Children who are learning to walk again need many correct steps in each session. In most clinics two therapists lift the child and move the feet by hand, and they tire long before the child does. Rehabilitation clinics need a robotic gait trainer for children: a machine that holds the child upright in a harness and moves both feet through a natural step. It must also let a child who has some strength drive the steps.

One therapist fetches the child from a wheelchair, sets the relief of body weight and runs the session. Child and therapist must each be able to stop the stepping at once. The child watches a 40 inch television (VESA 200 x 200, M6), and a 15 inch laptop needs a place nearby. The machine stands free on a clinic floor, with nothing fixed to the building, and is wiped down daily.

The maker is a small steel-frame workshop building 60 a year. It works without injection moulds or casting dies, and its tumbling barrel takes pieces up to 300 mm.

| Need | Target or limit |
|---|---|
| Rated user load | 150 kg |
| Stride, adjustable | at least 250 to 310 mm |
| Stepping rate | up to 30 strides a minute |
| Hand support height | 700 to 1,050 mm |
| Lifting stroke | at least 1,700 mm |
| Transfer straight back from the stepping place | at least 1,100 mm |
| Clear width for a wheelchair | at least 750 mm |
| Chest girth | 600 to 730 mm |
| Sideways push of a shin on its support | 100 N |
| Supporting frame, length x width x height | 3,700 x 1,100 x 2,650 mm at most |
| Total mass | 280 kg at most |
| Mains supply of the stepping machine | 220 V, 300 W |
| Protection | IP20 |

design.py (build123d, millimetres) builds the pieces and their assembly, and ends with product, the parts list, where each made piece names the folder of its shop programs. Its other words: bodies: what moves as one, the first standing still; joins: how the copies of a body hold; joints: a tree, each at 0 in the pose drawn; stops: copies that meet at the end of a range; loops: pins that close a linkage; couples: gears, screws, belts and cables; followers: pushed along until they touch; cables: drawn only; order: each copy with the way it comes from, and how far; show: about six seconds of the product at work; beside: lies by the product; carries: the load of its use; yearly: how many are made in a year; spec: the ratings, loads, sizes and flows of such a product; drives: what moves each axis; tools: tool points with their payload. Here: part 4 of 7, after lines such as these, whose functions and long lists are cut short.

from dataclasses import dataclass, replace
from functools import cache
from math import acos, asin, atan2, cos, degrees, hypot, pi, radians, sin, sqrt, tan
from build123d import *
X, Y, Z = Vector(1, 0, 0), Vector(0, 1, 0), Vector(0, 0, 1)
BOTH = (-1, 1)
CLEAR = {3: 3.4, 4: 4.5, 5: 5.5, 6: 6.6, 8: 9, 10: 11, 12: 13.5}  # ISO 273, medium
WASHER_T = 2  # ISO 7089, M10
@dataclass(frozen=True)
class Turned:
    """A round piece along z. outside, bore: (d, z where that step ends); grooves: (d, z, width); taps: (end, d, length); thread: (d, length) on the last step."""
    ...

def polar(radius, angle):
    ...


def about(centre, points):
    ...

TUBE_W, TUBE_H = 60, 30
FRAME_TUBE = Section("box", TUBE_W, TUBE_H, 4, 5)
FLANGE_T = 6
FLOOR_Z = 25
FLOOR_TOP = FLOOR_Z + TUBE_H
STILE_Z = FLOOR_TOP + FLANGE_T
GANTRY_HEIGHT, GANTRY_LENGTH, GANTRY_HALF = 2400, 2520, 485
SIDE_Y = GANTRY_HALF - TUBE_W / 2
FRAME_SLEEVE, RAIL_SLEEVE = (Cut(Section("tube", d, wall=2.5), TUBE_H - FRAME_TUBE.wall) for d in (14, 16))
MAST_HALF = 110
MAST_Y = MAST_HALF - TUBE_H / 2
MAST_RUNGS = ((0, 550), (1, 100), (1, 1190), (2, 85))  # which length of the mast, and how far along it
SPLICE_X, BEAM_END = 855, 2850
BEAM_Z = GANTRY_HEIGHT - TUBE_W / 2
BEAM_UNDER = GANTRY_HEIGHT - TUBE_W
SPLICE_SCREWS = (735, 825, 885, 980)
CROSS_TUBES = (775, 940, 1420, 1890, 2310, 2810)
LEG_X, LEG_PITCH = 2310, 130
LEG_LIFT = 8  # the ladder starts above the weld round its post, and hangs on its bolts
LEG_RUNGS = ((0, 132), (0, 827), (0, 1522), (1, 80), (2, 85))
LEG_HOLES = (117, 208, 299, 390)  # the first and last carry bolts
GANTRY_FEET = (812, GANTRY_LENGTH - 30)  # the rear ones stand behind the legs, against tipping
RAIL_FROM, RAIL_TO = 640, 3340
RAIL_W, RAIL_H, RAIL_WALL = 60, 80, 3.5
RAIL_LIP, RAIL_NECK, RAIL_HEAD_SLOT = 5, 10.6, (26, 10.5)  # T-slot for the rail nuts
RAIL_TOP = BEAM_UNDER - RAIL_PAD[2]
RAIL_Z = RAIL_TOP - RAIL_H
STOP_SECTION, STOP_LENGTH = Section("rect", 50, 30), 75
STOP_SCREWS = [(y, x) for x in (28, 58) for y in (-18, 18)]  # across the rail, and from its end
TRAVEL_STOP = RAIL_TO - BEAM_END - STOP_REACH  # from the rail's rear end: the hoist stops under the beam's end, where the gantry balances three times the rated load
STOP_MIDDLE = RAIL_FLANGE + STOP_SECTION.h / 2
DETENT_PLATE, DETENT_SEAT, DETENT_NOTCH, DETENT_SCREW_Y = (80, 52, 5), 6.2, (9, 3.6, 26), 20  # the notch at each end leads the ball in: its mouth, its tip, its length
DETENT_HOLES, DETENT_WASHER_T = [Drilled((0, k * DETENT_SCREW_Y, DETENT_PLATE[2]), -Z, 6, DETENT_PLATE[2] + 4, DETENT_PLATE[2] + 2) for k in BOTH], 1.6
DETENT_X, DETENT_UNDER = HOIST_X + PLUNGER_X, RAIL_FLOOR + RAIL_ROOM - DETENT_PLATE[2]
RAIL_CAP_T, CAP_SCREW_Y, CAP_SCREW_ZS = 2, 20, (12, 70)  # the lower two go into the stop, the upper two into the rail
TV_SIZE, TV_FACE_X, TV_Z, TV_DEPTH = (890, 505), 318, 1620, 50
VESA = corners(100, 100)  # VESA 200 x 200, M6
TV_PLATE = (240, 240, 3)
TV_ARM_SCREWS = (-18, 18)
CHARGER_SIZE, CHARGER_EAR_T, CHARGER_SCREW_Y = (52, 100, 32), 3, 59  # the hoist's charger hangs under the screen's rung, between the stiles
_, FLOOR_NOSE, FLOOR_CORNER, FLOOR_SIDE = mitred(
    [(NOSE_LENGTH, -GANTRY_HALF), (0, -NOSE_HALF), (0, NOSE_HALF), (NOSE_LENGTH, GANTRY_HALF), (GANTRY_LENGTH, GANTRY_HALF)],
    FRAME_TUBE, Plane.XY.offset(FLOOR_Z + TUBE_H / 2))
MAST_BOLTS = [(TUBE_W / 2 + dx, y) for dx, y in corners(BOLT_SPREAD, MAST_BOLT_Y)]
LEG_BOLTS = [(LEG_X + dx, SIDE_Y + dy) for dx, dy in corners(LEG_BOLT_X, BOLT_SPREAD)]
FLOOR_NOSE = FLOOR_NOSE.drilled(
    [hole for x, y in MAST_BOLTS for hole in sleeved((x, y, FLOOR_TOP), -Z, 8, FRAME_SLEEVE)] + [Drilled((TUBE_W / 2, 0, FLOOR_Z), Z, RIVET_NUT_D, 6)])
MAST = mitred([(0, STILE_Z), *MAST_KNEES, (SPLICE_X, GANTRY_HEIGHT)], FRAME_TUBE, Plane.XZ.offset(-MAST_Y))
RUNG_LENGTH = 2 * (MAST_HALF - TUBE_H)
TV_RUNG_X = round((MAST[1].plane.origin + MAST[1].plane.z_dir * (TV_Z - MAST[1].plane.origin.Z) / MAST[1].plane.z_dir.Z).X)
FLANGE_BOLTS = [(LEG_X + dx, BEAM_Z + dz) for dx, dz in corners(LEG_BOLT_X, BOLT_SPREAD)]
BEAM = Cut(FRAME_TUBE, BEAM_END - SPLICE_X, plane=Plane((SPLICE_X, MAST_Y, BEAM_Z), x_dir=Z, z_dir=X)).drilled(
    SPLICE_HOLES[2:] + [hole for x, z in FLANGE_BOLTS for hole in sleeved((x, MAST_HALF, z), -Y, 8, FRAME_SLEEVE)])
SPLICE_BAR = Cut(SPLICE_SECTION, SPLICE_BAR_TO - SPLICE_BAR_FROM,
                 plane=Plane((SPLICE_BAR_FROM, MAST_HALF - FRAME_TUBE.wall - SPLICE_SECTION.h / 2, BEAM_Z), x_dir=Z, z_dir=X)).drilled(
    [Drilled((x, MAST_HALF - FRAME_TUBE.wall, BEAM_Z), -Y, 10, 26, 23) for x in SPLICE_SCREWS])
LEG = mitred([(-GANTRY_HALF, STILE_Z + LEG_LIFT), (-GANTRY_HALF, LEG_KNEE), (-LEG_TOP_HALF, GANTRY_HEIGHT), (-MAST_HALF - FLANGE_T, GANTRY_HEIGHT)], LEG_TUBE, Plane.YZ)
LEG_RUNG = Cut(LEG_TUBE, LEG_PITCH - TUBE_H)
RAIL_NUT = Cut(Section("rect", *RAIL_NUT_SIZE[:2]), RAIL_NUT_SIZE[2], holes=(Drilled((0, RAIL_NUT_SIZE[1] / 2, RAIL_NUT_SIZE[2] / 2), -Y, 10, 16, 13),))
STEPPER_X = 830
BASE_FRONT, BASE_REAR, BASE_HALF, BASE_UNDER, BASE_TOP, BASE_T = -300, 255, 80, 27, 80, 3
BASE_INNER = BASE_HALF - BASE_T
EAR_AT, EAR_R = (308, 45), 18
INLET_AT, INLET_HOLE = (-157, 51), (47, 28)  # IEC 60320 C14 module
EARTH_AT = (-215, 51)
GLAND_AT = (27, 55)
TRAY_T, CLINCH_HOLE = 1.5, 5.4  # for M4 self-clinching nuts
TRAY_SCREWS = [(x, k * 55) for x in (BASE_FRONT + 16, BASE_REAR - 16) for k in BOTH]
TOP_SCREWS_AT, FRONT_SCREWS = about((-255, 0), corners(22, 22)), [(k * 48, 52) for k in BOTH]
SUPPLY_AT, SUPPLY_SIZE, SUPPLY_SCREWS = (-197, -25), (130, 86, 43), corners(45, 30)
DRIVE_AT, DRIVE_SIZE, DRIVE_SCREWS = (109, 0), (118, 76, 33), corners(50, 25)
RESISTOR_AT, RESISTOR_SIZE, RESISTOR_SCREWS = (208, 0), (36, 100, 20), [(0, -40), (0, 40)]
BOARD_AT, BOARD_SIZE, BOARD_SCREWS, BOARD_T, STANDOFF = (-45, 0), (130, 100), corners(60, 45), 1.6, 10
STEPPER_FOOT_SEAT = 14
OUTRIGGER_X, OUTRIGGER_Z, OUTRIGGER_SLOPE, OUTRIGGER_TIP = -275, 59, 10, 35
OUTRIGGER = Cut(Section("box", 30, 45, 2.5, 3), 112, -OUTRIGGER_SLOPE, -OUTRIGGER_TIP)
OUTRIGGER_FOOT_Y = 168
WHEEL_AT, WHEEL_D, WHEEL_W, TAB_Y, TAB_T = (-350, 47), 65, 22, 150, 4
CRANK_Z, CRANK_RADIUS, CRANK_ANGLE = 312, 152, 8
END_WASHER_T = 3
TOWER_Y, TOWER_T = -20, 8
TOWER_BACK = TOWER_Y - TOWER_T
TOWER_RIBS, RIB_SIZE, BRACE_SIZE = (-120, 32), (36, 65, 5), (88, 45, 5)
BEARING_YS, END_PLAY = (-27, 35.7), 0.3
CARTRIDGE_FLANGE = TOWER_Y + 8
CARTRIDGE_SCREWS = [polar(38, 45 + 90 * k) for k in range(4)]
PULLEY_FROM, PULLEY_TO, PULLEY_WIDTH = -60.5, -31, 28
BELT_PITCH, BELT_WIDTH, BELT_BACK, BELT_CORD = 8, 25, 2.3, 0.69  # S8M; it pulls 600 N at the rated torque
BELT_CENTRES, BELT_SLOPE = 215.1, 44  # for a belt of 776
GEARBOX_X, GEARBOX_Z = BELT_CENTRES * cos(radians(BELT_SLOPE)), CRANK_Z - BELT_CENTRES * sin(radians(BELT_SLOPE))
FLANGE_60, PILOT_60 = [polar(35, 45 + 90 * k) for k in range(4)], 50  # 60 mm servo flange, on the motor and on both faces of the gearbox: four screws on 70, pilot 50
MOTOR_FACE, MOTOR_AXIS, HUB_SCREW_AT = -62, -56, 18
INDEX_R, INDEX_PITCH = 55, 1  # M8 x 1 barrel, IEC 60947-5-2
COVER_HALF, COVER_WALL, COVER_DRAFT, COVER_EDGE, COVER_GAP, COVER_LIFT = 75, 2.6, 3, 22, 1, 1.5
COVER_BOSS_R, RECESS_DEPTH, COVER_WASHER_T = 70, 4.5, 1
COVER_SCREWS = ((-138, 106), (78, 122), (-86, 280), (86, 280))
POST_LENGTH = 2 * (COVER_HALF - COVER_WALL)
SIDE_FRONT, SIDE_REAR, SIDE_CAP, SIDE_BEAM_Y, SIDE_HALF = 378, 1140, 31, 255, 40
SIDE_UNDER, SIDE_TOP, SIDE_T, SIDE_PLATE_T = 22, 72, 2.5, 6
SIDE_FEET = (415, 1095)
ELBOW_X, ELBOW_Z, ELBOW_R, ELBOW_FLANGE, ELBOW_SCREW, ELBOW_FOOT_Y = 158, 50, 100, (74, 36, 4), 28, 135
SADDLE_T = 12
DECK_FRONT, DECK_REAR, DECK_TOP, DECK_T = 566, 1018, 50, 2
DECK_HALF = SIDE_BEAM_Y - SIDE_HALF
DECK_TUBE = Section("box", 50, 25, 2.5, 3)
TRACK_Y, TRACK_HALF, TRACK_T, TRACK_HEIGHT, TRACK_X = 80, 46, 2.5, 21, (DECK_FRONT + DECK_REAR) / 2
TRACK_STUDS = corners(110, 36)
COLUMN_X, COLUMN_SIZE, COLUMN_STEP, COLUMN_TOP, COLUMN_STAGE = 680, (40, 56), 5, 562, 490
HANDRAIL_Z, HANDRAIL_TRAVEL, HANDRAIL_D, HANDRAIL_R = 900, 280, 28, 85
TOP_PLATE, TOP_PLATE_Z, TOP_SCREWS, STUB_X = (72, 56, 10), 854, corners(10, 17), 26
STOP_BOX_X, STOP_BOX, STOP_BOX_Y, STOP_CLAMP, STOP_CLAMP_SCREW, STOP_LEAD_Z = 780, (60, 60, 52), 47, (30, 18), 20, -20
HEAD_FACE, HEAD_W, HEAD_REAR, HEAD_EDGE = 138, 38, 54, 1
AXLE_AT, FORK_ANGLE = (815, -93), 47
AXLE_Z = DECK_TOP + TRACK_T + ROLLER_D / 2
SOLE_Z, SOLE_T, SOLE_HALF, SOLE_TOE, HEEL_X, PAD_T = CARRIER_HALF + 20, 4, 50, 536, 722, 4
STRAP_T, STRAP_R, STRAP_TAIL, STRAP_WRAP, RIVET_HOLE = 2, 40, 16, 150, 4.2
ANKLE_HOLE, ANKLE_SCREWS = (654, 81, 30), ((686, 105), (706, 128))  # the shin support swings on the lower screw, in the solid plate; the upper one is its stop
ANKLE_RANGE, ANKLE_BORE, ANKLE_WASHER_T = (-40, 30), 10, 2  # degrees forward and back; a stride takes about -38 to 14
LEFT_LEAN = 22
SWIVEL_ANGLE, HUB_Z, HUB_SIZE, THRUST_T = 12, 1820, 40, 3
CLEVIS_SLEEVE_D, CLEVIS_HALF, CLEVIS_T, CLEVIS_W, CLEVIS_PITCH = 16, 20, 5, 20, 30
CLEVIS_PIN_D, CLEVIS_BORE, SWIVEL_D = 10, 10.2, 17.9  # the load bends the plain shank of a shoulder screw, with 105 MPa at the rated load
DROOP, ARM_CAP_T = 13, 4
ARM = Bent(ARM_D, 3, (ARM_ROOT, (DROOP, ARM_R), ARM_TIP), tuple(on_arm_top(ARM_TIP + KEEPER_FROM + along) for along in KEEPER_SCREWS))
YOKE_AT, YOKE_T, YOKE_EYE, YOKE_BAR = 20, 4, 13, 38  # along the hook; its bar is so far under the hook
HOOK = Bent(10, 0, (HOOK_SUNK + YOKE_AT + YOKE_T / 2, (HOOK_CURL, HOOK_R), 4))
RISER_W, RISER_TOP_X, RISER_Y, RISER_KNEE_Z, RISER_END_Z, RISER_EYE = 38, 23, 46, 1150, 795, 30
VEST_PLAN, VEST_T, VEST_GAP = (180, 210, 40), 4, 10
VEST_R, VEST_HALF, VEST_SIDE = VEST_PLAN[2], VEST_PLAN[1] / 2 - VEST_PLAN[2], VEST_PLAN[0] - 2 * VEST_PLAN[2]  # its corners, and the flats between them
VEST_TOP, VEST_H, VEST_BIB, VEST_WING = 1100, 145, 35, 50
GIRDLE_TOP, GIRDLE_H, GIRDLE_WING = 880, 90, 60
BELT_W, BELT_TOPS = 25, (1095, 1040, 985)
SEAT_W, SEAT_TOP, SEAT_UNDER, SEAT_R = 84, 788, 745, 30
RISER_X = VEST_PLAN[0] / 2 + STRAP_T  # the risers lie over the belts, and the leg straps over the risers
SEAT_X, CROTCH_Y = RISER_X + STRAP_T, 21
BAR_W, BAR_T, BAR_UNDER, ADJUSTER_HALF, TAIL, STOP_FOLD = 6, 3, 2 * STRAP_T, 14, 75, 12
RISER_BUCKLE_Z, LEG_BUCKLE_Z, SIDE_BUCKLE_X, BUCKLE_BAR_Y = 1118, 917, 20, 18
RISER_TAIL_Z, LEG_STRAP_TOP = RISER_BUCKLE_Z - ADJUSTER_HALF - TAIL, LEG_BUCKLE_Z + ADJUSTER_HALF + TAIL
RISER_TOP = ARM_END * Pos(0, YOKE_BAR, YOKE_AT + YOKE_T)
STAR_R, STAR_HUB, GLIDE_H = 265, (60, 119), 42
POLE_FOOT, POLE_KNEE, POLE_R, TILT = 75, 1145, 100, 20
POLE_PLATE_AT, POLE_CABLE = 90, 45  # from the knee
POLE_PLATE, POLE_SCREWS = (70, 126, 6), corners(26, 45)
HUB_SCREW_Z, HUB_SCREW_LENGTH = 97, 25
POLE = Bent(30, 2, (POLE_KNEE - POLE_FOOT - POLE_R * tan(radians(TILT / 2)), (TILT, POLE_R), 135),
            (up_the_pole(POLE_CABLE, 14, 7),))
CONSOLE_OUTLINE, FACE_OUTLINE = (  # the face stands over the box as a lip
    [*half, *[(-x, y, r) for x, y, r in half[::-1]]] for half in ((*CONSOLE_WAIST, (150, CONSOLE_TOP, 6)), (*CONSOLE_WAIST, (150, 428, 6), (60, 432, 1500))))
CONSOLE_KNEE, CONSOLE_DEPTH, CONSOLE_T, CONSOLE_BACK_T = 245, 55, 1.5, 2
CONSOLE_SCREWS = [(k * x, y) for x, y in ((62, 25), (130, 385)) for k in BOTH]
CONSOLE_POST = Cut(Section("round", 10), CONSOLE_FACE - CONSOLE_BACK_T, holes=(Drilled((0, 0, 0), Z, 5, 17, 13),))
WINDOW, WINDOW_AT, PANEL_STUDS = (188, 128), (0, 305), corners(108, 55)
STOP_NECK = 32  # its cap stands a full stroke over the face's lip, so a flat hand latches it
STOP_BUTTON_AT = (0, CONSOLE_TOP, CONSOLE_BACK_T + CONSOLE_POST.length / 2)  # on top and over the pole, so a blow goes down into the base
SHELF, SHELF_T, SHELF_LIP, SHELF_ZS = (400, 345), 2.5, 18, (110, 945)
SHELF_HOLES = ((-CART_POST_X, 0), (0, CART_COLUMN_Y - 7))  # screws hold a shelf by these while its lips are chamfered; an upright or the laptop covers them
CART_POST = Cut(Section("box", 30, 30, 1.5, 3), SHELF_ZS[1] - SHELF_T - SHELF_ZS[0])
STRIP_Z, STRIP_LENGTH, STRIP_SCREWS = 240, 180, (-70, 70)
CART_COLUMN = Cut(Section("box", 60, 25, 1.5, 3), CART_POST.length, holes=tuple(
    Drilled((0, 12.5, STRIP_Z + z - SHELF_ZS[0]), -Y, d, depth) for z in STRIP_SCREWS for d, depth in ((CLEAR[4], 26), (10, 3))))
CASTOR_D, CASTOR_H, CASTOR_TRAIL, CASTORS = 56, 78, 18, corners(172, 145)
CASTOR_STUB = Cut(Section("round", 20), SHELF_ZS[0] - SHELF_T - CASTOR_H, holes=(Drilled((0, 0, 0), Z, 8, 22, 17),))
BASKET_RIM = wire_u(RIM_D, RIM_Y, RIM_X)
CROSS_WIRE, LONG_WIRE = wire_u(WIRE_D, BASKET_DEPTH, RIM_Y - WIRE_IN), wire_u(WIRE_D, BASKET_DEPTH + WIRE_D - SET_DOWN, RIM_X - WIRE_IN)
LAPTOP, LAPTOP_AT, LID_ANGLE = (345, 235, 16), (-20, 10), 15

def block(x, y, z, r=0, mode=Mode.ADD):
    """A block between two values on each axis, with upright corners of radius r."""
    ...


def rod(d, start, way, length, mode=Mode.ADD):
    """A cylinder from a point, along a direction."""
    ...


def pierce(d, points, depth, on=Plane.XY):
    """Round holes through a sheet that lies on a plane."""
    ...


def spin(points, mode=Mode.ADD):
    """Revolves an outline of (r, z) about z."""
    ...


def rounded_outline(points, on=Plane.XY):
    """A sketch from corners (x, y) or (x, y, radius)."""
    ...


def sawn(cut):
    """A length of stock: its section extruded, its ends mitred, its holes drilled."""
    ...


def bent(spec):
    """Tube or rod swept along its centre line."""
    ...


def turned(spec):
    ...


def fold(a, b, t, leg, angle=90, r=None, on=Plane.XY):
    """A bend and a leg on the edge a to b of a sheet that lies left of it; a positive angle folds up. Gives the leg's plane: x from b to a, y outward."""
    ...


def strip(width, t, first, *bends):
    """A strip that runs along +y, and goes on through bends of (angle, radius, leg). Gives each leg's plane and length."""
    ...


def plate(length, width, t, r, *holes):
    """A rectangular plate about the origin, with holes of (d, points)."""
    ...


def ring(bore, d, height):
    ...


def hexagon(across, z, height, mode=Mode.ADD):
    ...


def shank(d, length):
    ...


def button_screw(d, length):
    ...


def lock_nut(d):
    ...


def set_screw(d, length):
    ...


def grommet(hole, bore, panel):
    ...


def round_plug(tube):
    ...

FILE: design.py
def make_clevis_link():
    with BuildPart() as link:
        with BuildSketch():
            SlotCenterPoint((0, CLEVIS_PITCH / 2), (0, CLEVIS_PITCH), CLEVIS_W)
        extrude(amount=CLEVIS_T)
        pierce(CLEVIS_BORE, [(0, 0), (0, CLEVIS_PITCH)], CLEVIS_T)
    return link.part


def make_arm_cap():
    return ring(HOOK.d + 0.2, ARM.d, ARM_CAP_T)


def make_yoke():
    """Hangs on a hook, and carries the front and rear risers of that side."""
    half = RISER_TOP_X + RISER_W / 2 + 7
    with BuildPart() as yoke:
        extrude(rounded_outline(((0, -19, 22), (half, YOKE_BAR - 16, 10), (half, YOKE_BAR + 11, 6), (-half, YOKE_BAR + 11, 6), (-half, YOKE_BAR - 16, 10))), YOKE_T)
        pierce(YOKE_EYE, [(0, (YOKE_EYE - HOOK.d) / 2 - 0.1)], YOKE_T)
        for x in (-RISER_TOP_X, RISER_TOP_X):
            block((x - RISER_W / 2 - 1, x + RISER_W / 2 + 1), (YOKE_BAR - 6, YOKE_BAR), (0, YOKE_T), 1, Mode.SUBTRACT)
    return yoke.part


def round_bar(on, width, layers, bare=0):
    """Layers of webbing round a buckle's bar, over so many that are another piece's; on is the plane of the lowest webbing, with the bar along its x."""
    across = Plane(on.origin, x_dir=on.y_dir, z_dir=on.x_dir)
    for n, mode in ((layers + bare, Mode.ADD), (bare, Mode.SUBTRACT)):
        half, top = BAR_W / 2 + n * STRAP_T, BAR_UNDER + BAR_T + n * STRAP_T
        foot = STRAP_T if n else BAR_UNDER
        extrude(rounded_outline(((-half, foot), (half, foot), (half, top, n * STRAP_T), (-half, top, n * STRAP_T)), across), width / 2, both=True, mode=mode)


def on_riser(way, z):
    """The plane of an adjuster on the front (-1) or rear (1) riser of the right side."""
    return Plane((way * RISER_X, RISER_Y, z), x_dir=Y, z_dir=X * way)


def stop_fold(way, z0, z1):
    """The end of a tail on a riser, folded twice and sewn."""
    block((way * SEAT_X, way * (SEAT_X + 3 * STRAP_T)), (RISER_Y - RISER_W / 2, RISER_Y + RISER_W / 2), (z0, z1))


def riser(way):
    """Webbing that is doubled through the yoke, turns a quarter on its way to the chest or back, and runs on down to the girdle."""
    # Its two layers, from the yoke to the end of its tail, and the sewn loops that anchor both its adjusters are drawn as one
    w, t, bar = RISER_W / 2, STRAP_T, YOKE_T / 2
    eye = Plane(RISER_TOP * Pos(way * RISER_TOP_X, 0, -bar))
    start, knee = eye.from_local_coords((0, RISER_EYE, 0)), Vector(way * (RISER_X + t), RISER_Y, RISER_KNEE_Z)
    with BuildPart() as strap:
        for k, ahead in enumerate((eye.y_dir, knee - start, knee - start, knee - start, -Z)):
            across, ahead = X.rotate(Axis.Z, -way * 22.5 * k), ahead.normalized()
            with BuildSketch(Plane(start + (knee - start) * k / 4, x_dir=across - ahead * across.dot(ahead), z_dir=ahead)):
                Rectangle(RISER_W, 2 * t)
        loft()
        with BuildSketch(Plane(eye.origin, x_dir=eye.y_dir, z_dir=eye.x_dir)):
            Circle(bar + t)
            Polygon((0, -bar - t), (14, -bar - t), (RISER_EYE, -t), (RISER_EYE, t), (14, bar + t), (0, bar + t), align=None)
            Circle(bar, mode=Mode.SUBTRACT)
            Polygon((0, -bar), (14, -bar), (RISER_EYE - 4, 0), (14, bar), (0, bar), align=None, mode=Mode.SUBTRACT)
        extrude(amount=w, both=True)
        for layers, end in ((2, RISER_TAIL_Z), (1, RISER_END_Z)):
            block((way * RISER_X, way * (RISER_X + layers * t)), (RISER_Y - w, RISER_Y + w), (end, RISER_KNEE_Z))
        stop_fold(way, RISER_TAIL_Z, RISER_TAIL_Z + STOP_FOLD)
        round_bar(on_riser(way, RISER_BUCKLE_Z), RISER_W, 2)
        round_bar(on_riser(way, LEG_BUCKLE_Z), RISER_W, 1)
    return strap.part


def make_riser_left():
    return riser(-1)


def make_riser_right():
    return riser(1)


def wrap(height, t, *bends):
    """Cloth or webbing on the chest or back, which goes on round both sides through bends of (angle, radius, leg). x runs down from its top, and z into the trunk."""
    block((0, height), (-VEST_HALF, VEST_HALF), (0, t))
    for plane in (Plane.XY, Plane((height, 0, 0), x_dir=-X, z_dir=Z)):
        before = VEST_HALF
        for angle, r, leg in bends:
            plane, before = fold((height, before), (0, before), t, leg, angle, r, plane), leg


def bib(y0, y1):
    extrude(rounded_outline(((0, y0), (0, y1), (-VEST_BIB, y1 - 4, 20), (-VEST_BIB, y0 + 4, 20))), VEST_T)


def make_vest():
    """The vest's back."""
    with BuildPart() as vest:
        wrap(VEST_H, VEST_T, (55, VEST_R - VEST_T, 1))
        bib(-VEST_HALF, VEST_HALF)
    return vest.part


def vest_front(way):
    with BuildPart() as front:
        strip(VEST_H, VEST_T, VEST_HALF - VEST_GAP, (90, VEST_R - VEST_T, VEST_WING))
        bib(0, VEST_HALF - VEST_GAP)
        if way < 0:
            mirror(about=Plane.XZ, mode=Mode.REPLACE)
    return front.part


def make_vest_front_left():
    return vest_front(-1)


def make_vest_front_right():
    return vest_front(1)


def make_girdle():
    """Its wings close on the girdle's front by hook and loop."""
    r = VEST_R + STRAP_T
    with BuildPart() as girdle:
        wrap(GIRDLE_H, VEST_T, (90, r, VEST_SIDE - VEST_T), (55, r, 5))
    return girdle.part


def make_girdle_front():
    with BuildPart() as front:
        wrap(GIRDLE_H, VEST_T, (90, VEST_R + STRAP_T - VEST_T, GIRDLE_WING))
    return front.part


def on_side(side, top=0):
    """The plane of a side adjuster, from the middle of the trunk."""
    return Plane((SIDE_BUCKLE_X, side * VEST_PLAN[1] / 2, top - BELT_W / 2), x_dir=Z, z_dir=Y * side)


def on_trunk(way, top=0, out=0, y=0):
    """The plane of what lies on the chest (-1) or the back (1), so far outside the vest."""
    return Plane((way * (VEST_PLAN[0] / 2 + out), y, top), x_dir=-Z, z_dir=X * -way)


def make_back_belt():
    """Sewn to the vest's back, and at each end round a side adjuster."""
    with BuildPart() as belt:
        wrap(BELT_W, STRAP_T, (90, VEST_R, VEST_SIDE / 2 - SIDE_BUCKLE_X + BAR_W / 2 + STRAP_T))
        for side in BOTH:
            round_bar(Plane(on_trunk(1, out=STRAP_T).location.inverse() * on_side(side).location), BELT_W, 1)
    return belt.part

def make_harness_belt():
    """Sewn round the front buckle and to the vest under the riser. From there it slides on the vest, through a side adjuster, and ends as a tail over the back belt."""
    t, w, start, rise = STRAP_T, BELT_W, BUCKLE_BAR_Y - BAR_W / 2 - STRAP_T, BAR_W / 2 + STRAP_T
    flat = VEST_SIDE / 2 - SIDE_BUCKLE_X
    with BuildPart() as belt:
        side, length = strip(w, t, VEST_HALF - start, (90, VEST_R, VEST_SIDE - flat - rise))[-1]
        round_bar(Plane((w / 2, rise, t), x_dir=X, z_dir=-Z), w, 1)
        round_bar(Plane(side.from_local_coords((w / 2, length + rise, t)), x_dir=side.x_dir, z_dir=-side.z_dir), w, 1, bare=1)
        tail = Plane(side.from_local_coords((0, length + 2 * rise, -t)), x_dir=side.x_dir, z_dir=side.z_dir)
        extrude(rounded_outline(((0, 0), (w, 0), (w, flat - rise), (0, flat - rise)), tail), t)
        turn_by = degrees((TAIL + ADJUSTER_HALF - flat - STOP_FOLD) / (VEST_R + 1.5 * t))
        end = fold((w, flat - rise), (0, flat - rise), t, STOP_FOLD, turn_by, VEST_R + t, tail)
        extrude(rounded_outline(((0, 0), (w, 0), (w, STOP_FOLD), (0, STOP_FOLD)), end), -2 * t)
    return belt.part


def make_seat_strap():
    """A pad that lies on both leg straps, and comes away from the girdle with them."""
    leg, span = SEAT_TOP - SEAT_UNDER - SEAT_R - VEST_T, 2 * (SEAT_X - SEAT_R - VEST_T)
    with BuildPart() as strap:
        strip(SEAT_W, VEST_T, leg, (90, SEAT_R, span), (90, SEAT_R, leg))
    return strap.part


def make_leg_strap():
    """It runs under the seat, and up through an adjuster on the front riser and one on the rear."""
    middle = ((CROTCH_Y, SEAT_UNDER - 10), (CROTCH_Y, SEAT_UNDER + 5), (RISER_Y, RISER_END_Z), (RISER_Y, LEG_STRAP_TOP))
    with BuildPart() as strap:
        with BuildSketch(Plane.XZ):
            with Locations((0, LEG_STRAP_TOP)):
                for out, mode in ((STRAP_T, Mode.ADD), (0, Mode.SUBTRACT)):
                    RectangleRounded(2 * (SEAT_X + out), 2 * (LEG_STRAP_TOP - SEAT_UNDER + out), SEAT_R + VEST_T + out, mode=mode)
        extrude(amount=-RISER_Y - RISER_W)
        edges = [(y - RISER_W / 2, z) for y, z in middle] + [(y + RISER_W / 2, z) for y, z in middle[::-1]]
        extrude(rounded_outline(edges, Plane.YZ), 2 * SEAT_X, both=True, mode=Mode.INTERSECT)
        for way in BOTH:
            round_bar(on_riser(way, LEG_BUCKLE_Z), RISER_W, 1, bare=1)
            stop_fold(way, LEG_STRAP_TOP - STOP_FOLD, LEG_STRAP_TOP)
    return strap.part


def slotted_frame(width, half, slots):
    """A flat steel frame for webbing that runs along y; each slot lies between two values of y."""
    block((-width / 2 - 4, width / 2 + 4), (-half, half), (BAR_UNDER, BAR_UNDER + BAR_T), 3)
    for y0, y1 in slots:
        for k in BOTH:
            block((-width / 2 - 0.5, width / 2 + 0.5), (k * y0, k * y1), (BAR_UNDER, BAR_UNDER + BAR_T), mode=Mode.SUBTRACT)


def adjuster(width):
    # Its middle bar slides under load and pinches the running webbing; it is drawn fixed
    with BuildPart() as frame:
        slotted_frame(width, ADJUSTER_HALF, [(BAR_W / 2, BAR_W / 2 + 2 * STRAP_T)])
    return frame.part


def make_riser_buckle():
    return adjuster(RISER_W)


def make_leg_buckle():
    return make_riser_buckle()


def make_side_buckle():
    return adjuster(BELT_W)


def make_belt_buckle():
    # Its two halves are drawn shut, as one
    inner = BUCKLE_BAR_Y - BAR_W / 2
    with BuildPart() as buckle:
        slotted_frame(BELT_W, inner + BAR_W, [(inner - STRAP_T - 0.5, inner)])
        block((-BELT_W / 2, BELT_W / 2), (-11, 11), (0, 10), 3)
        block((-7, 7), (-6, 6), (9, 10), 2, Mode.SUBTRACT)
    return buckle.part


HANDSET_NAME = "two-button hoist handset with latching stop, weight and battery display, charging socket, clip and coiled lead, 24 V"


def make_handset():
    r = ARM.d / 2
    with BuildPart() as handset:
        with BuildSketch():
            SlotCenterPoint((0, 6), (0, 12), ARM.d + 6)
            SlotCenterPoint((0, 20), (0, 40), ARM.d, mode=Mode.SUBTRACT)
            with Locations((-r, 24)):
                Rectangle(2 * r, 24, mode=Mode.SUBTRACT)
        extrude(amount=8, both=True)
        with BuildSketch(Plane.YZ.offset(r)):
            with Locations((85, 0)):
                RectangleRounded(150, 44, 18)
        extrude(amount=20)
        for y in (56, 80):
            rod(18, (r + 20, y, 0), X, 2)
        block((r + 19.5, r + 20), (100, 135), (-13, 13), mode=Mode.SUBTRACT)  # its display
        rod(8, (r + 10, 130, 22), -Z, 12, Mode.SUBTRACT)  # the charger's socket
    return handset.part


def make_handset_stop():
    with BuildPart() as button:
        spin([(0, 0), *mushroom(0, 6, 24)])
    return button.part


def make_thrust_washer():
    return ring(18.1, 32, THRUST_T)


SHOULDER_LENGTH, SHOULDER_THREAD = 2 * (CLEVIS_HALF + CLEVIS_T), 13  # ISO 7379


def make_clevis_bolt():
    r, end = CLEVIS_PIN_D / 2, -SHOULDER_LENGTH
    with BuildPart() as screw:
        spin([(0, 7), (7.3, 7), (8, 6.3), (8, 0), (r, 0), (r, end + 0.3), (r - 0.3, end), (4, end), *shank(8, SHOULDER_LENGTH + SHOULDER_THREAD)])
        hexagon(5, 3, 4, Mode.SUBTRACT)
    return screw.part


def make_clevis_nut():
    return lock_nut(8)


# ---------------------------------------------------------------- Pieces: control pedestal


STAR_BASE = "five-star base 530 with bell glides, for a 30 mm column"
BETWEEN_ARMS = Vector(polar(1, 36))
HUB_THREAD_FROM = BETWEEN_ARMS * POLE.d / 2 + Z * HUB_SCREW_Z


def make_star_base():
    with BuildPart() as arm:
        for x, z, w, h in ((15, 96, 52, 42), (140, 86, 42, 36), (STAR_R, 60, 32, 26)):
            with BuildSketch(Plane.YZ.offset(x)):
                with Locations((0, z)):
                    RectangleRounded(w, h, 8)
        loft()
        extrude(rounded_outline(((15, 68), (184, 54), (192, 68), (15, 90)), Plane.XZ), 13, both=True)  # the rib under it ends in a step
        rod(36, (STAR_R, 0, GLIDE_H), Z, 33)
        rod(11, (STAR_R, 0, GLIDE_H), Z, 22, Mode.SUBTRACT)
    with BuildPart() as base:
        spin([(0, STAR_HUB[0]), (30, STAR_HUB[0]), (38, STAR_HUB[1] - 6), (32, STAR_HUB[1]), (0, STAR_HUB[1])])
        with PolarLocations(0, 5):
            add(arm.part)
        rod(POLE.d + 0.4, Z * POLE_FOOT, Z, STAR_HUB[1], Mode.SUBTRACT)
        rod(8, Z * HUB_SCREW_Z, BETWEEN_ARMS, 60, Mode.SUBTRACT)
        pierce(20, [(0, 0)], POLE_FOOT)
    return base.part


def make_glide():
    with BuildPart() as glide:
        spin([(0, 0), (23, 0), (24, 2), (24, 9), (17, 20), (16, GLIDE_H), (5.5, GLIDE_H), (5.5, GLIDE_H + 19), (4.5, GLIDE_H + 20), (0, GLIDE_H + 20)])
    return glide.part


def make_pole():
    return bent(POLE)


def make_console_post():
    return sawn(CONSOLE_POST)


def make_pole_plug():
    return round_plug(POLE)


def make_pole_plate():
    return plate(*POLE_PLATE, 8, (5, POLE_SCREWS), (18, [(0, POLE_CABLE - POLE_PLATE_AT)]))


def make_console_face():
    with BuildPart() as face:
        with BuildSketch():
            add(rounded_outline(FACE_OUTLINE))
            with Locations(WINDOW_AT):
                RectangleRounded(*WINDOW, 2, mode=Mode.SUBTRACT)
        extrude(amount=CONSOLE_T)
        pierce(4, about(WINDOW_AT, PANEL_STUDS), CONSOLE_T)
    return face.part


def make_console_side():
    with BuildPart() as side:
        with BuildSketch():
            outline = add(rounded_outline(CONSOLE_OUTLINE))
            offset(outline, -CONSOLE_T, mode=Mode.SUBTRACT)
            split(bisect_by=Plane.YZ)
        extrude(amount=CONSOLE_POST.length)
        rod(22.3, Vector(STOP_BUTTON_AT) - Z * CONSOLE_BACK_T, -Y, CONSOLE_T, Mode.SUBTRACT)
    return side.part


def make_console_back():
    with BuildPart() as back:
        extrude(rounded_outline(CONSOLE_OUTLINE), CONSOLE_BACK_T)
        pierce(CLEAR[5], CONSOLE_SCREWS, CONSOLE_BACK_T)
        pierce(CLEAR[5], about((0, CONSOLE_KNEE + POLE_PLATE_AT), POLE_SCREWS), CONSOLE_BACK_T)
        pierce(14, [(0, CONSOLE_KNEE + POLE_CABLE)], CONSOLE_BACK_T)
    return back.part


PANEL = "touch panel computer 9 inch, 24 V 8 W, RS-485"


def make_panel_computer():
    with BuildPart() as computer:
        block((-116, 116), (-70, 70), (-2, 0), 4)
        block((-98, 98), (-70, 70), (-24, -2), 4)
        pierce(CLEAR[4], PANEL_STUDS, -2)
    return computer.part


def make_touch_screen():
    return plate(WINDOW[0] - 2, WINDOW[1] - 2, CONSOLE_T, 2)


def mushroom(foot, under, d=40):
    """The outline of a stop button's neck and cap."""
    return [(0.3 * d, foot), (0.3 * d, under), (d / 2, under), (d / 2, under + 0.15 * d), (0.3 * d, under + 0.275 * d), (0, under + 0.3 * d)]


def make_stop_button():
    with BuildPart() as button:
        spin([(0, -22), (10, -22), (10, -12), (11, -12), (11, 0), (15, 0), (15, STOP_NECK - 20), *mushroom(STOP_NECK - 18, STOP_NECK)])
    return button.part


def make_stop_button_ring():
    return ring(22, 29, 6)


def make_panel_stud():
    return turned(Turned(((4, 12),)))


def make_panel_nut():
    return lock_nut(4)


def make_console_grommet():
    return grommet(14, 7, CONSOLE_BACK_T)


def make_pole_screw():
    return button_screw(5, 8)


def make_star_screw():
    return set_screw(8, 25)


def make_console_screw():
    return button_screw(5, 12)


# ---------------------------------------------------------------- Pieces: media cart


def make_shelf():
    x, y = (size / 2 - 2 * SHELF_T for size in SHELF)
    edge = ((-x, -y), (x, -y), (x, y), (-x, y))
    with BuildPart() as shelf:
        block((-x, x), (-y, y), (-SHELF_T, 0))
        for a, b in zip(edge, (*edge[1:], edge[0])):
            relief = (Vector(b) - Vector(a)).normalized() * SHELF_T
            fold(Vector(a) + relief, Vector(b) - relief, SHELF_T, SHELF_LIP - 2 * SHELF_T, -90, on=Plane.XY.offset(-SHELF_T))
        pierce(CLEAR[4], SHELF_HOLES, -SHELF_T)
    return shelf.part


def make_cart_post():
    return sawn(CART_POST)


def make_cart_column():
    return sawn(CART_COLUMN)


def make_castor_stub():
    return sawn(CASTOR_STUB)


def make_basket_rim():
    return bent(BASKET_RIM)


def make_cross_wire():
    return bent(CROSS_WIRE)


def make_long_wire():
    return bent(LONG_WIRE)


def make_shelf_corner():
    with BuildPart() as corner:
        extrude(rounded_outline(((-18, 0), (0, 0), (0, -18), (3, -18), (3, 3, 5), (-18, 3))), -SHELF_LIP)
    return corner.part


CASTOR = "swivel castor 56 with M8 stem"


def make_castor_fork():
    r = CASTOR_D / 2
    with BuildPart() as fork:
        extrude(rounded_outline(((-16, CASTOR_H - 8), (CASTOR_TRAIL - 8, r - 8, 5), (CASTOR_TRAIL + 10, r - 8, 5), (CASTOR_TRAIL + 10, CASTOR_H - 8, 10)), Plane.XZ), 14, both=True)
        block((-30, 50), (-10.5, 10.5), (0, CASTOR_D + 4), mode=Mode.SUBTRACT)
        rod(8, (CASTOR_TRAIL, -14, r), Y, 28)
        rod(28, Z * (CASTOR_H - 9), Z, 9)
        rod(8, Z * CASTOR_H, Z, 14)
    return fork.part


def make_castor_wheel():
    r = CASTOR_D / 2
    with BuildPart() as wheel:
        spin([(4.1, -10.3), (10, -10.3), (11, -9), (r - 3, -9), (r, -6), (r, 6), (r - 3, 9), (11, 9), (10, 10.3), (4.1, 10.3)])
    return wheel.part


SOCKET_STRIP = "socket strip, three CEE 7/3 outlets, 250 V 16 A, with switch"
OUTLETS, OUTLET_D, STRIP_DEPTH, STRIP_SWITCH_Y = (-20, 22, 64), 39, 38, -62


def make_socket_strip():
    with BuildPart() as outlets:
        block((-25, 25), (-STRIP_LENGTH / 2, STRIP_LENGTH / 2), (0, STRIP_DEPTH), 8)
        pierce(OUTLET_D, [(0, y) for y in OUTLETS], -17, Plane.XY.offset(STRIP_DEPTH))
        pierce(5, [(k * 9.5, y) for y in OUTLETS for k in BOTH], -23, Plane.XY.offset(STRIP_DEPTH))
        pierce(4, [(0, y) for y in STRIP_SCREWS], 12)
        block((-8, 8), (STRIP_SWITCH_Y - 12, STRIP_SWITCH_Y + 12), (STRIP_DEPTH - 10, STRIP_DEPTH), 2, Mode.SUBTRACT)
    return outlets.part


def make_strip_switch():
    return plate(16, 24, 14, 2)


def make_mains_plug():
    with BuildPart() as plug:
        spin([(0, 0), (OUTLET_D / 2, 0), (OUTLET_D / 2, 24), (15, 38), (5, 42), (0, 42)])
    return plug.part


LAPTOP_NAME = "laptop computer 15 inch, 19 V 45 W"


def make_laptop():
    w, depth, h = LAPTOP[0] / 2, LAPTOP[1], LAPTOP[2]
    with BuildPart() as laptop:
        block((-w, w), (-depth / 2, depth / 2), (0, h), 8)
        block((-150, 150), (-20, 90), (h - 1, h), 3, Mode.SUBTRACT)
        block((-52, 52), (-100, -35), (h - 0.6, h), 3, Mode.SUBTRACT)
        with BuildSketch(lid_plane()):
            with Locations((0, depth / 2 - 4)):
                RectangleRounded(2 * w, depth, 8)
        extrude(amount=-6)
    return laptop.part


def lid_plane():
    return Plane(Pos(0, LAPTOP[1] / 2 - 8, LAPTOP[2] - 4) * Rot(90 - LID_ANGLE, 0, 0))


def make_laptop_screen():
    return plate(LAPTOP[0] - 16, LAPTOP[1] - 42, 0.6, 0)


def make_strip_screw():
    return button_screw(4, 12)


# ---------------------------------------------------------------- Where the copies stand

ALONG_Y = Rot(-90, 0, 0)


def toward(at, z, x=None):
    """A place whose z axis points along z."""
    return Plane(Vector(at), x_dir=x, z_dir=z).location


def upright(y, x=0, z=0):
    """The place of a plate that is drawn in x and z, with its far face at y."""
    return toward((x, y, z), -Y, X)


def other_side(place, flip="y", through=0):
    """The place across the middle plane, for a piece that is symmetric in its own x, y or z (about the middle of the thickness through)."""
    plane = Plane(place)
    origin, x, z = (Vector(v.X, -v.Y, v.Z) for v in (plane.origin, plane.x_dir, plane.z_dir))
    if through or flip == "z":
        return toward(origin + z * through, -z, x)
    return toward(origin, z, -x if flip == "x" else x)


def pair(*places, **symmetry):
    """The left copies of some places on the right, then these."""
    return [other_side(place, **symmetry) for place in places] + list(places)


def within(frame, places):
    return {name: [frame * place for place in copies] for name, copies in places.items()}


def placed(piece, places):
    return [place * piece for place in places]


AT = {}

LEGS = [Pos(LEG_X, 0, 0), Pos(LEG_X, 0, 0) * Rot(0, 0, 180)]
RAIL_ENDS = [toward((RAIL_FROM, 0, RAIL_Z), X, Y), toward((RAIL_TO, 0, RAIL_Z), -X, -Y)]
RAIL_STOPS = [RAIL_ENDS[0], RAIL_ENDS[1] * Pos(0, 0, TRAVEL_STOP), RAIL_ENDS[1]]  # the last one backs up the travel stop
TV = toward((TV_FACE_X - TV_DEPTH, 0, TV_Z), X, Y)
CHARGER = toward((TV_RUNG_X, 0, TV_Z - TUBE_H / 2), -Z, X)
GANTRY_FOOT_POINTS = [(TUBE_W / 2, 0), *[(x, k * SIDE_Y) for k in BOTH for x in GANTRY_FEET]]
BOTH_LEG_BOLTS = [(x, k * y) for k in BOTH for x, y in LEG_BOLTS]


def rung(cut, distance, way, length):
    """The place of a rung that lies across a ladder's middle, so far along one of its stiles."""
    middle = cut.plane.origin + cut.plane.z_dir * distance
    return toward(middle - way * (middle.dot(way) + length / 2), way, cut.plane.x_dir)


def on_legs(*places):
    return [leg * place for leg in LEGS for place in places]


def on_stiles(*places):
    return on_legs(*[Pos(k * LEG_PITCH / 2, 0, 0) * place for k in BOTH for place in places])


AT |= {
    "Floor nose": [FLOOR_NOSE.plane.location],
    "Floor corner": pair(FLOOR_CORNER.plane.location),
    "Floor side left": [other_side(FLOOR_SIDE.plane.location)],
    "Floor side right": [FLOOR_SIDE.plane.location],
    "Rivet nut": [Pos(x, y, FLOOR_Z) for x, y in GANTRY_FOOT_POINTS],
    "Gantry foot": [Pos(x, y, 0) for x, y in GANTRY_FOOT_POINTS],
    "Gantry foot nut": [toward((x, y, FLOOR_Z - 1.5), -Z) for x, y in GANTRY_FOOT_POINTS],
    "Tube plug": pair(toward((GANTRY_LENGTH, SIDE_Y, FLOOR_Z + TUBE_H / 2), X, Y)) + pair(toward((BEAM_END, MAST_Y, BEAM_Z), X, Z)),
    "Frame sleeve": [Pos(x, y, FLOOR_Z + FRAME_TUBE.wall) for x, y in MAST_BOLTS + BOTH_LEG_BOLTS]
    + pair(*[toward((x, MAST_HALF - FRAME_SLEEVE.length, z), Y) for x, z in FLANGE_BOLTS]),
    "Mast foot": [Pos(TUBE_W / 2, 0, FLOOR_TOP)],
    "Mast lower": pair(MAST[0].plane.location),
    "Mast middle": pair(MAST[1].plane.location),
    "Mast upper": pair(MAST[2].plane.location),
    "Mast top left": [other_side(MAST[3].plane.location)],
    "Mast top right": [MAST[3].plane.location],
    "Mast rung": [rung(MAST[k], distance, Y, RUNG_LENGTH) for k, distance in MAST_RUNGS],
    "Mast plate": [toward((0, 0, STILE_Z + MAST_RUNGS[0][1]), -X, Y)],
    "Mast bolt": [toward((x, y, FLOOR_Z), -Z) for x, y in MAST_BOLTS],
    "Mast nut": [Pos(x, y, STILE_Z) for x, y in MAST_BOLTS],
    "Screen rung": [toward((TV_RUNG_X, -RUNG_LENGTH / 2, TV_Z), Y, X)],
    "Screen sleeve": [toward((TV_RUNG_X - TUBE_W / 2, y, TV_Z), X) for y in TV_ARM_SCREWS],
    "Screen arm": [toward((TV_RUNG_X + TUBE_W / 2, 0, TV_Z), X, Y)],
    "Screen arm screw, thread lock": [toward((TV_RUNG_X - TUBE_W / 2, y, TV_Z), -X) for y in TV_ARM_SCREWS],
    "Screen plate": [TV * Pos(0, 0, -TV_PLATE[2])],
    "Television": [TV],
    "Television screen": [TV * Pos(0, 2, TV_DEPTH - 2)],
    "Television screw": [TV * toward((x, y, -TV_PLATE[2]), -Z) for x, y in VESA],
    "Charger": [CHARGER],
    "Charger screw": [CHARGER * Pos(0, k * CHARGER_SCREW_Y, CHARGER_EAR_T) for k in BOTH],
    "Beam": pair(BEAM.plane.location, flip="x"),
    "Cross tube": [toward((x, -RUNG_LENGTH / 2, BEAM_UNDER + TUBE_H / 2), Y, X) for x in CROSS_TUBES],
    "Splice bar": pair(SPLICE_BAR.plane.location, flip="x"),
    "Splice screw, thread lock": pair(*[toward((x, MAST_HALF, BEAM_Z), Y) for x in SPLICE_SCREWS]),
    "Leg lower": on_stiles(LEG[0].plane.location),
    "Leg upper": on_stiles(LEG[1].plane.location),
    "Leg arm": on_stiles(LEG[2].plane.location),
    "Leg rung": on_legs(*[rung(LEG[k], distance, X, LEG_RUNG.length) for k, distance in LEG_RUNGS]),
    "Leg post": on_stiles(Pos(0, 0, -LEG_LIFT) * LEG[0].plane.location),
    "Leg flange": on_legs(Pos(0, -SIDE_Y, FLOOR_TOP), upright(-MAST_HALF, 0, BEAM_Z)),
    "Leg bolt": on_stiles(*[toward((0, -GANTRY_HALF, z), -Y) for z in LEG_HOLES[::3]]),
    "Leg nut": on_stiles(*[toward((0, TUBE_W - GANTRY_HALF, z), Y) for z in LEG_HOLES[::3]]),
    "Leg foot bolt": [toward((x, y, FLOOR_Z), -Z) for x, y in BOTH_LEG_BOLTS],
    "Leg foot nut": [Pos(x, y, STILE_Z) for x, y in BOTH_LEG_BOLTS],
    "Flange bolt": pair(*[toward((x, MAST_HALF + FLANGE_T, z), Y) for x, z in FLANGE_BOLTS]),
    "Flange nut": pair(*[toward((x, MAST_HALF - TUBE_H, z), -Y) for x, z in FLANGE_BOLTS]),
    "Rail": RAIL_ENDS[:1],
    "Rail bolt, thread lock": [Pos(x, 0, BEAM_UNDER + TUBE_H + WASHER_T) for x in CROSS_TUBES],
    "Rail washer": [Pos(x, 0, BEAM_UNDER + TUBE_H) for x in CROSS_TUBES],
    "Rail pad": [Pos(x, 0, RAIL_TOP) for x in CROSS_TUBES],
    "Rail sleeve": [Pos(x, 0, BEAM_UNDER) for x in CROSS_TUBES],
    "Rail nut": [toward((x - RAIL_NUT.length / 2, 0, RAIL_TOP - RAIL_LIP - RAIL_NUT.section.h / 2), X, Y) for x in CROSS_TUBES],
    "Rail stop": [stop * Pos(0, STOP_MIDDLE, 0) for stop in RAIL_STOPS],
    "Rail buffer": [stop * Pos(0, STOP_MIDDLE, STOP_LENGTH) for stop in RAIL_STOPS],
    "Detent plate": [Pos(DETENT_X, 0, DETENT_UNDER)],
    "Detent washer": [Pos(DETENT_X, k * DETENT_SCREW_Y, RAIL_TOP) for k in BOTH],
    "Detent screw, thread lock": [Pos(DETENT_X, k * DETENT_SCREW_Y, RAIL_TOP + DETENT_WASHER_T) for k in BOTH],
    "Rail cap": [end * Pos(0, RAIL_H / 2, -RAIL_CAP_T) for end in RAIL_ENDS],
    "Rail cap screw": [end * toward((k * CAP_SCREW_Y, z, -RAIL_CAP_T), -Z) for end in RAIL_ENDS for z in CAP_SCREW_ZS for k in BOTH],
    "Stop screw, thread lock": [stop * toward((y, 0, x), -Y) for stop in RAIL_STOPS for y, x in STOP_SCREWS],
}

STEPPER = Pos(STEPPER_X, 0, 0)
CRANK = STEPPER * Pos(0, 0, CRANK_Z) * Rot(0, -CRANK_ANGLE, 0)
SHAFT = CRANK * ALONG_Y
PINS = [(CRANK * Pos(k * CRANK_RADIUS, 0, 0)).position for k in BOTH]
LINK_LENGTH = hypot(*AXLE_AT)
LINKS = [Pos(pin) * Rot(0, degrees(asin((pin.Z - AXLE_Z) / LINK_LENGTH) + atan2(AXLE_AT[1], AXLE_AT[0])), 0) for pin in PINS]
AXLES = [(link * Pos(AXLE_AT[0], k * TRACK_Y, AXLE_AT[1])).position for link, k in zip(LINKS, BOTH)]
TAIL_ENDS = [STEPPER_X + sqrt((LINK_LENGTH + k * CRANK_RADIUS) ** 2 - (CRANK_Z - AXLE_Z) ** 2) for k in BOTH]
GEARING = upright(TOWER_Y, GEARBOX_X, GEARBOX_Z)
MOTOR = GEARING * toward((MOTOR_FACE, 0, MOTOR_AXIS), X, Y)
CARTRIDGE_PLACE = Pos(0, 0, CRANK_Z) * ALONG_Y
OUTRIGGER_PLACE = Pos(OUTRIGGER_X, BASE_HALF, OUTRIGGER_Z) * Rot(-OUTRIGGER_SLOPE, 0, 0) * toward((0, 0, 0), Y, Z)
TRAY_Z = BASE_UNDER - TRAY_T
BOARD_Z = TRAY_Z + STANDOFF
COLUMN_HEAD = Pos(COLUMN_X, SIDE_BEAM_Y, TOP_PLATE_Z)
RAIL_BOX = Pos(STOP_BOX_X, SIDE_BEAM_Y, HANDRAIL_Z)
TRACK = Pos(TRACK_X, TRACK_Y, DECK_TOP)
STEPPER_FEET = [(OUTRIGGER_X, OUTRIGGER_FOOT_Y), (ELBOW_X, ELBOW_FOOT_Y), *[(x, SIDE_BEAM_Y) for x in SIDE_FEET]]
UNIT_SCREWS = about(SUPPLY_AT, SUPPLY_SCREWS) + about(DRIVE_AT, DRIVE_SCREWS) + about(RESISTOR_AT, RESISTOR_SCREWS)
HEAD = upright(HEAD_FACE)
AXLE = Pos(AXLE_AT[0], TRACK_Y, AXLE_AT[1]) * ALONG_Y
SOLE = Pos(0, TRACK_Y, SOLE_Z)
ANKLE_Y = TRACK_Y - SOLE_HALF
STEM_Y = ANKLE_Y + ANKLE_WASHER_T
ANKLE_PIVOT = Pos(ANKLE_SCREWS[0][0], 0, ANKLE_SCREWS[0][1])
SHINS = [LINKS[0] * ANKLE_PIVOT * Rot(0, LEFT_LEAN, 0) * ANKLE_PIVOT.inverse(), LINKS[1]]


def on_cranks(place):
    return [CRANK * Rot(0, 0, 180) * place, CRANK * place]


def on_links(*places, links=LINKS, **symmetry):
    """Places on the right link, as they stand on the left link and then on the right."""
    return [links[0] * other_side(place, **symmetry) for place in places] + [links[1] * place for place in places]


def on_soles(strap, side):
    """The places of half a foot strap, on the outer (1) or inner (-1) edge of both soles."""
    x, width, _ = strap
    root = Pos(-width / 2, STRAP_R - STRAP_T - STRAP_TAIL, SOLE_Z - STRAP_T)
    return [link * Pos(x + width / 2, k * TRACK_Y, 0) * Rot(0, 0, 90 - 90 * k * side) * root for link, k in zip(LINKS, BOTH)]


AT |= within(STEPPER, {
    "Drive base": [Pos()],
    "Base front": [toward((BASE_FRONT, 0, 0), X, Y)],
    "Base rear": [toward((BASE_REAR, 0, 0), -X, -Y)],
    "Carry rod": [toward((EAR_AT[0], -BASE_HALF, EAR_AT[1]), Y)],
    "Outrigger": pair(OUTRIGGER_PLACE),
    "Outrigger cap": pair(OUTRIGGER_PLACE * Pos(0, 0, OUTRIGGER.length) * Rot(0, OUTRIGGER_TIP, 0)),
    "Foot stub": pair(toward((*STEPPER_FEET[0], STEPPER_FOOT_SEAT), Z, Y)),
    "Wheel tab": pair(upright(TAB_Y, *WHEEL_AT)),
    "Transport wheel": pair(toward((WHEEL_AT[0], TAB_Y, WHEEL_AT[1]), Y)),
    "Wheel sleeve": pair(toward((WHEEL_AT[0], TAB_Y, WHEEL_AT[1]), Y)),
    "Wheel bolt": pair(toward((WHEEL_AT[0], TAB_Y - TAB_T, WHEEL_AT[1]), -Y)),
    "Wheel nut": pair(toward((WHEEL_AT[0], TAB_Y + WHEEL_W - 1, WHEEL_AT[1]), Y)),
    "Stepper foot": pair(*[Pos(x, y, 0) for x, y in STEPPER_FEET]),
    "Stepper foot nut": pair(*[toward((x, y, STEPPER_FOOT_SEAT), -Z) for x, y in STEPPER_FEET]),
    "Tower": [upright(TOWER_Y)],
    "Tower rib": [toward((x, TOWER_BACK, BASE_TOP), -X, -Y) for x in TOWER_RIBS],
    "Tower brace": [toward((x - BRACE_SIZE[2], TOWER_Y, BASE_TOP), X, Y) for x in TOWER_RIBS],
    "Cover post": [toward((x, -POST_LENGTH / 2, z), Y) for x, z in COVER_SCREWS],
    "Cartridge": [CARTRIDGE_PLACE],
    "Cartridge screw, thread lock": [CARTRIDGE_PLACE * Pos(x, y, CARTRIDGE_FLANGE) for x, y in CARTRIDGE_SCREWS],
    "Cartridge circlip": [CARTRIDGE_PLACE * Pos(0, 0, BEARING_YS[1] + 15 + END_PLAY)],
    "Shaft bearing inner": [CARTRIDGE_PLACE * Pos(0, 0, y) for y in BEARING_YS],
    "Shaft bearing outer": [CARTRIDGE_PLACE * Pos(0, 0, y) for y in BEARING_YS],
    "Gearbox case": [GEARING],
    "Gearbox output": [GEARING],
    "Gearbox input": [MOTOR],
    "Gearbox screw, thread lock": [GEARING * Pos(x, y, TOWER_T) for x, y in FLANGE_60],
    "Motor stator": [MOTOR],
    "Motor brake": [MOTOR],
    "Motor encoder": [MOTOR],
    "Motor rotor": [MOTOR],
    "Hub screw, thread lock": [MOTOR * toward((0, 12, HUB_SCREW_AT), Y)],
    "Motor screw, thread lock": [MOTOR * toward((x, y, -8), -Z) for x, y in FLANGE_60],

    "Small pulley": [Pos(GEARBOX_X, PULLEY_FROM, GEARBOX_Z) * ALONG_Y],
    "Pulley washer": [upright(PULLEY_FROM, GEARBOX_X, GEARBOX_Z)],
    "Pulley screw, thread lock": [upright(PULLEY_FROM - END_WASHER_T, GEARBOX_X, GEARBOX_Z)],
    "Timing belt": [Pos(0, PULLEY_FROM + (PULLEY_WIDTH - BELT_WIDTH) / 2, CRANK_Z) * Rot(0, BELT_SLOPE, 0) * ALONG_Y],
    "Index sensor": [toward((-INDEX_R, PULLEY_TO, CRANK_Z), Y)],
    "Sensor nut": [toward((-INDEX_R, TOWER_Y, CRANK_Z), Y, Z)],
    "Cover left": [upright(0)],
    "Cover right": [toward((0, 0, 0), Y, -X)],
    "Cover seal": [upright(0)],
    "Board dam": [Pos(0, 0, BASE_TOP)],
    "Drive dam": [Pos(0, 0, BASE_TOP)],
    "Cover washer": pair(*[toward((x, COVER_HALF, z), Y) for x, z in COVER_SCREWS]),
    "Cover screw": pair(*[toward((x, COVER_HALF + COVER_WASHER_T, z), Y) for x, z in COVER_SCREWS]),
    "Base screw": [Pos(x, y, BASE_TOP) for x, y in TOP_SCREWS_AT] + [toward((BASE_FRONT, y, z), -X) for y, z in FRONT_SCREWS],
    "Mains inlet": [toward((INLET_AT[0], BASE_HALF, INLET_AT[1]), Y, X)],
    "Earth stud": [upright(BASE_HALF, *EARTH_AT)],
    "Earth lug": [upright(BASE_INNER, *EARTH_AT)],
    "Earth nut": [upright(BASE_INNER - 1, *EARTH_AT)],
    "Cable gland": [toward((BASE_FRONT, *GLAND_AT), -X)],
    "Gland nut": [toward((BASE_FRONT + BASE_T, *GLAND_AT), X, Y)],
    "Electronics tray": [Pos(0, 0, TRAY_Z)],
    "Tray nut": [Pos(x, y, BASE_UNDER + BASE_T) for x, y in TRAY_SCREWS],
    "Tray screw": [toward((x, y, TRAY_Z), -Z) for x, y in TRAY_SCREWS],
    "Power supply": [Pos(*SUPPLY_AT, BASE_UNDER)],
    "Servo drive": [Pos(*DRIVE_AT, BASE_UNDER)],
    "Braking resistor": [Pos(*RESISTOR_AT, BASE_UNDER)],
    "Unit screw": [toward((x, y, TRAY_Z), -Z) for x, y in UNIT_SCREWS],
    "Board standoff": [Pos(x, y, TRAY_Z) for x, y in about(BOARD_AT, BOARD_SCREWS)],
    "Control board": [Pos(*BOARD_AT, BOARD_Z)],
    "Board screw": [Pos(x, y, BOARD_Z + BOARD_T) for x, y in about(BOARD_AT, BOARD_SCREWS)],
    "Elbow": pair(toward((ELBOW_X, BASE_HALF + ELBOW_FLANGE[2], ELBOW_Z), -Z, Y), flip="z"),
    "Elbow flange": pair(toward((ELBOW_X, BASE_HALF, ELBOW_Z), Y, X), toward((SIDE_FRONT, SIDE_BEAM_Y, ELBOW_Z), -X, Y)),
    "Elbow saddle": pair(upright(ELBOW_FOOT_Y + SADDLE_T / 2, ELBOW_X, ELBOW_Z), flip="x"),
    "Cable bush": pair(toward((ELBOW_X, BASE_INNER, ELBOW_Z), Y)) + pair(toward((SIDE_FRONT + SIDE_PLATE_T, SIDE_BEAM_Y, ELBOW_Z), -X)),
    "Elbow bolt": pair(*[toward((ELBOW_X + k * ELBOW_SCREW, BASE_HALF + ELBOW_FLANGE[2], ELBOW_Z), Y) for k in BOTH]),
    "Elbow nut": pair(*[toward((ELBOW_X + k * ELBOW_SCREW, BASE_INNER, ELBOW_Z), -Y) for k in BOTH]),
    "Elbow screw, thread lock": pair(*[toward((SIDE_FRONT - ELBOW_FLANGE[2], SIDE_BEAM_Y + k * ELBOW_SCREW, ELBOW_Z), -X) for k in BOTH]),
    "Side beam left": [Pos(0, -SIDE_BEAM_Y, 0)],
    "Side beam right": [Pos(0, SIDE_BEAM_Y, 0)],
    "Side beam plate": pair(toward((SIDE_FRONT, SIDE_BEAM_Y, 0), X, Y), flip="x"),
    "Side beam cap": pair(Pos(SIDE_REAR, SIDE_BEAM_Y, 0)),
    "Foot bridge": pair(*[Pos(x, SIDE_BEAM_Y, STEPPER_FOOT_SEAT) for x in SIDE_FEET]),
    "Deck cross tube": [toward((x, -DECK_HALF, DECK_TOP - DECK_T - DECK_TUBE.h / 2), Y, X) for x in (DECK_FRONT + DECK_TUBE.w / 2, DECK_REAR - DECK_TUBE.w / 2)],
    "Deck sleeper": pair(toward((DECK_FRONT + DECK_TUBE.w, TRACK_Y, DECK_TOP - DECK_T - DECK_TUBE.h / 2), X, Y)),
    "Deck": [Pos(TRACK_X, 0, DECK_TOP - DECK_T)],
    "Track": pair(TRACK),
    "Track stud": pair(*[TRACK * toward((x, y, TRACK_T), -Z) for x, y in TRACK_STUDS]),
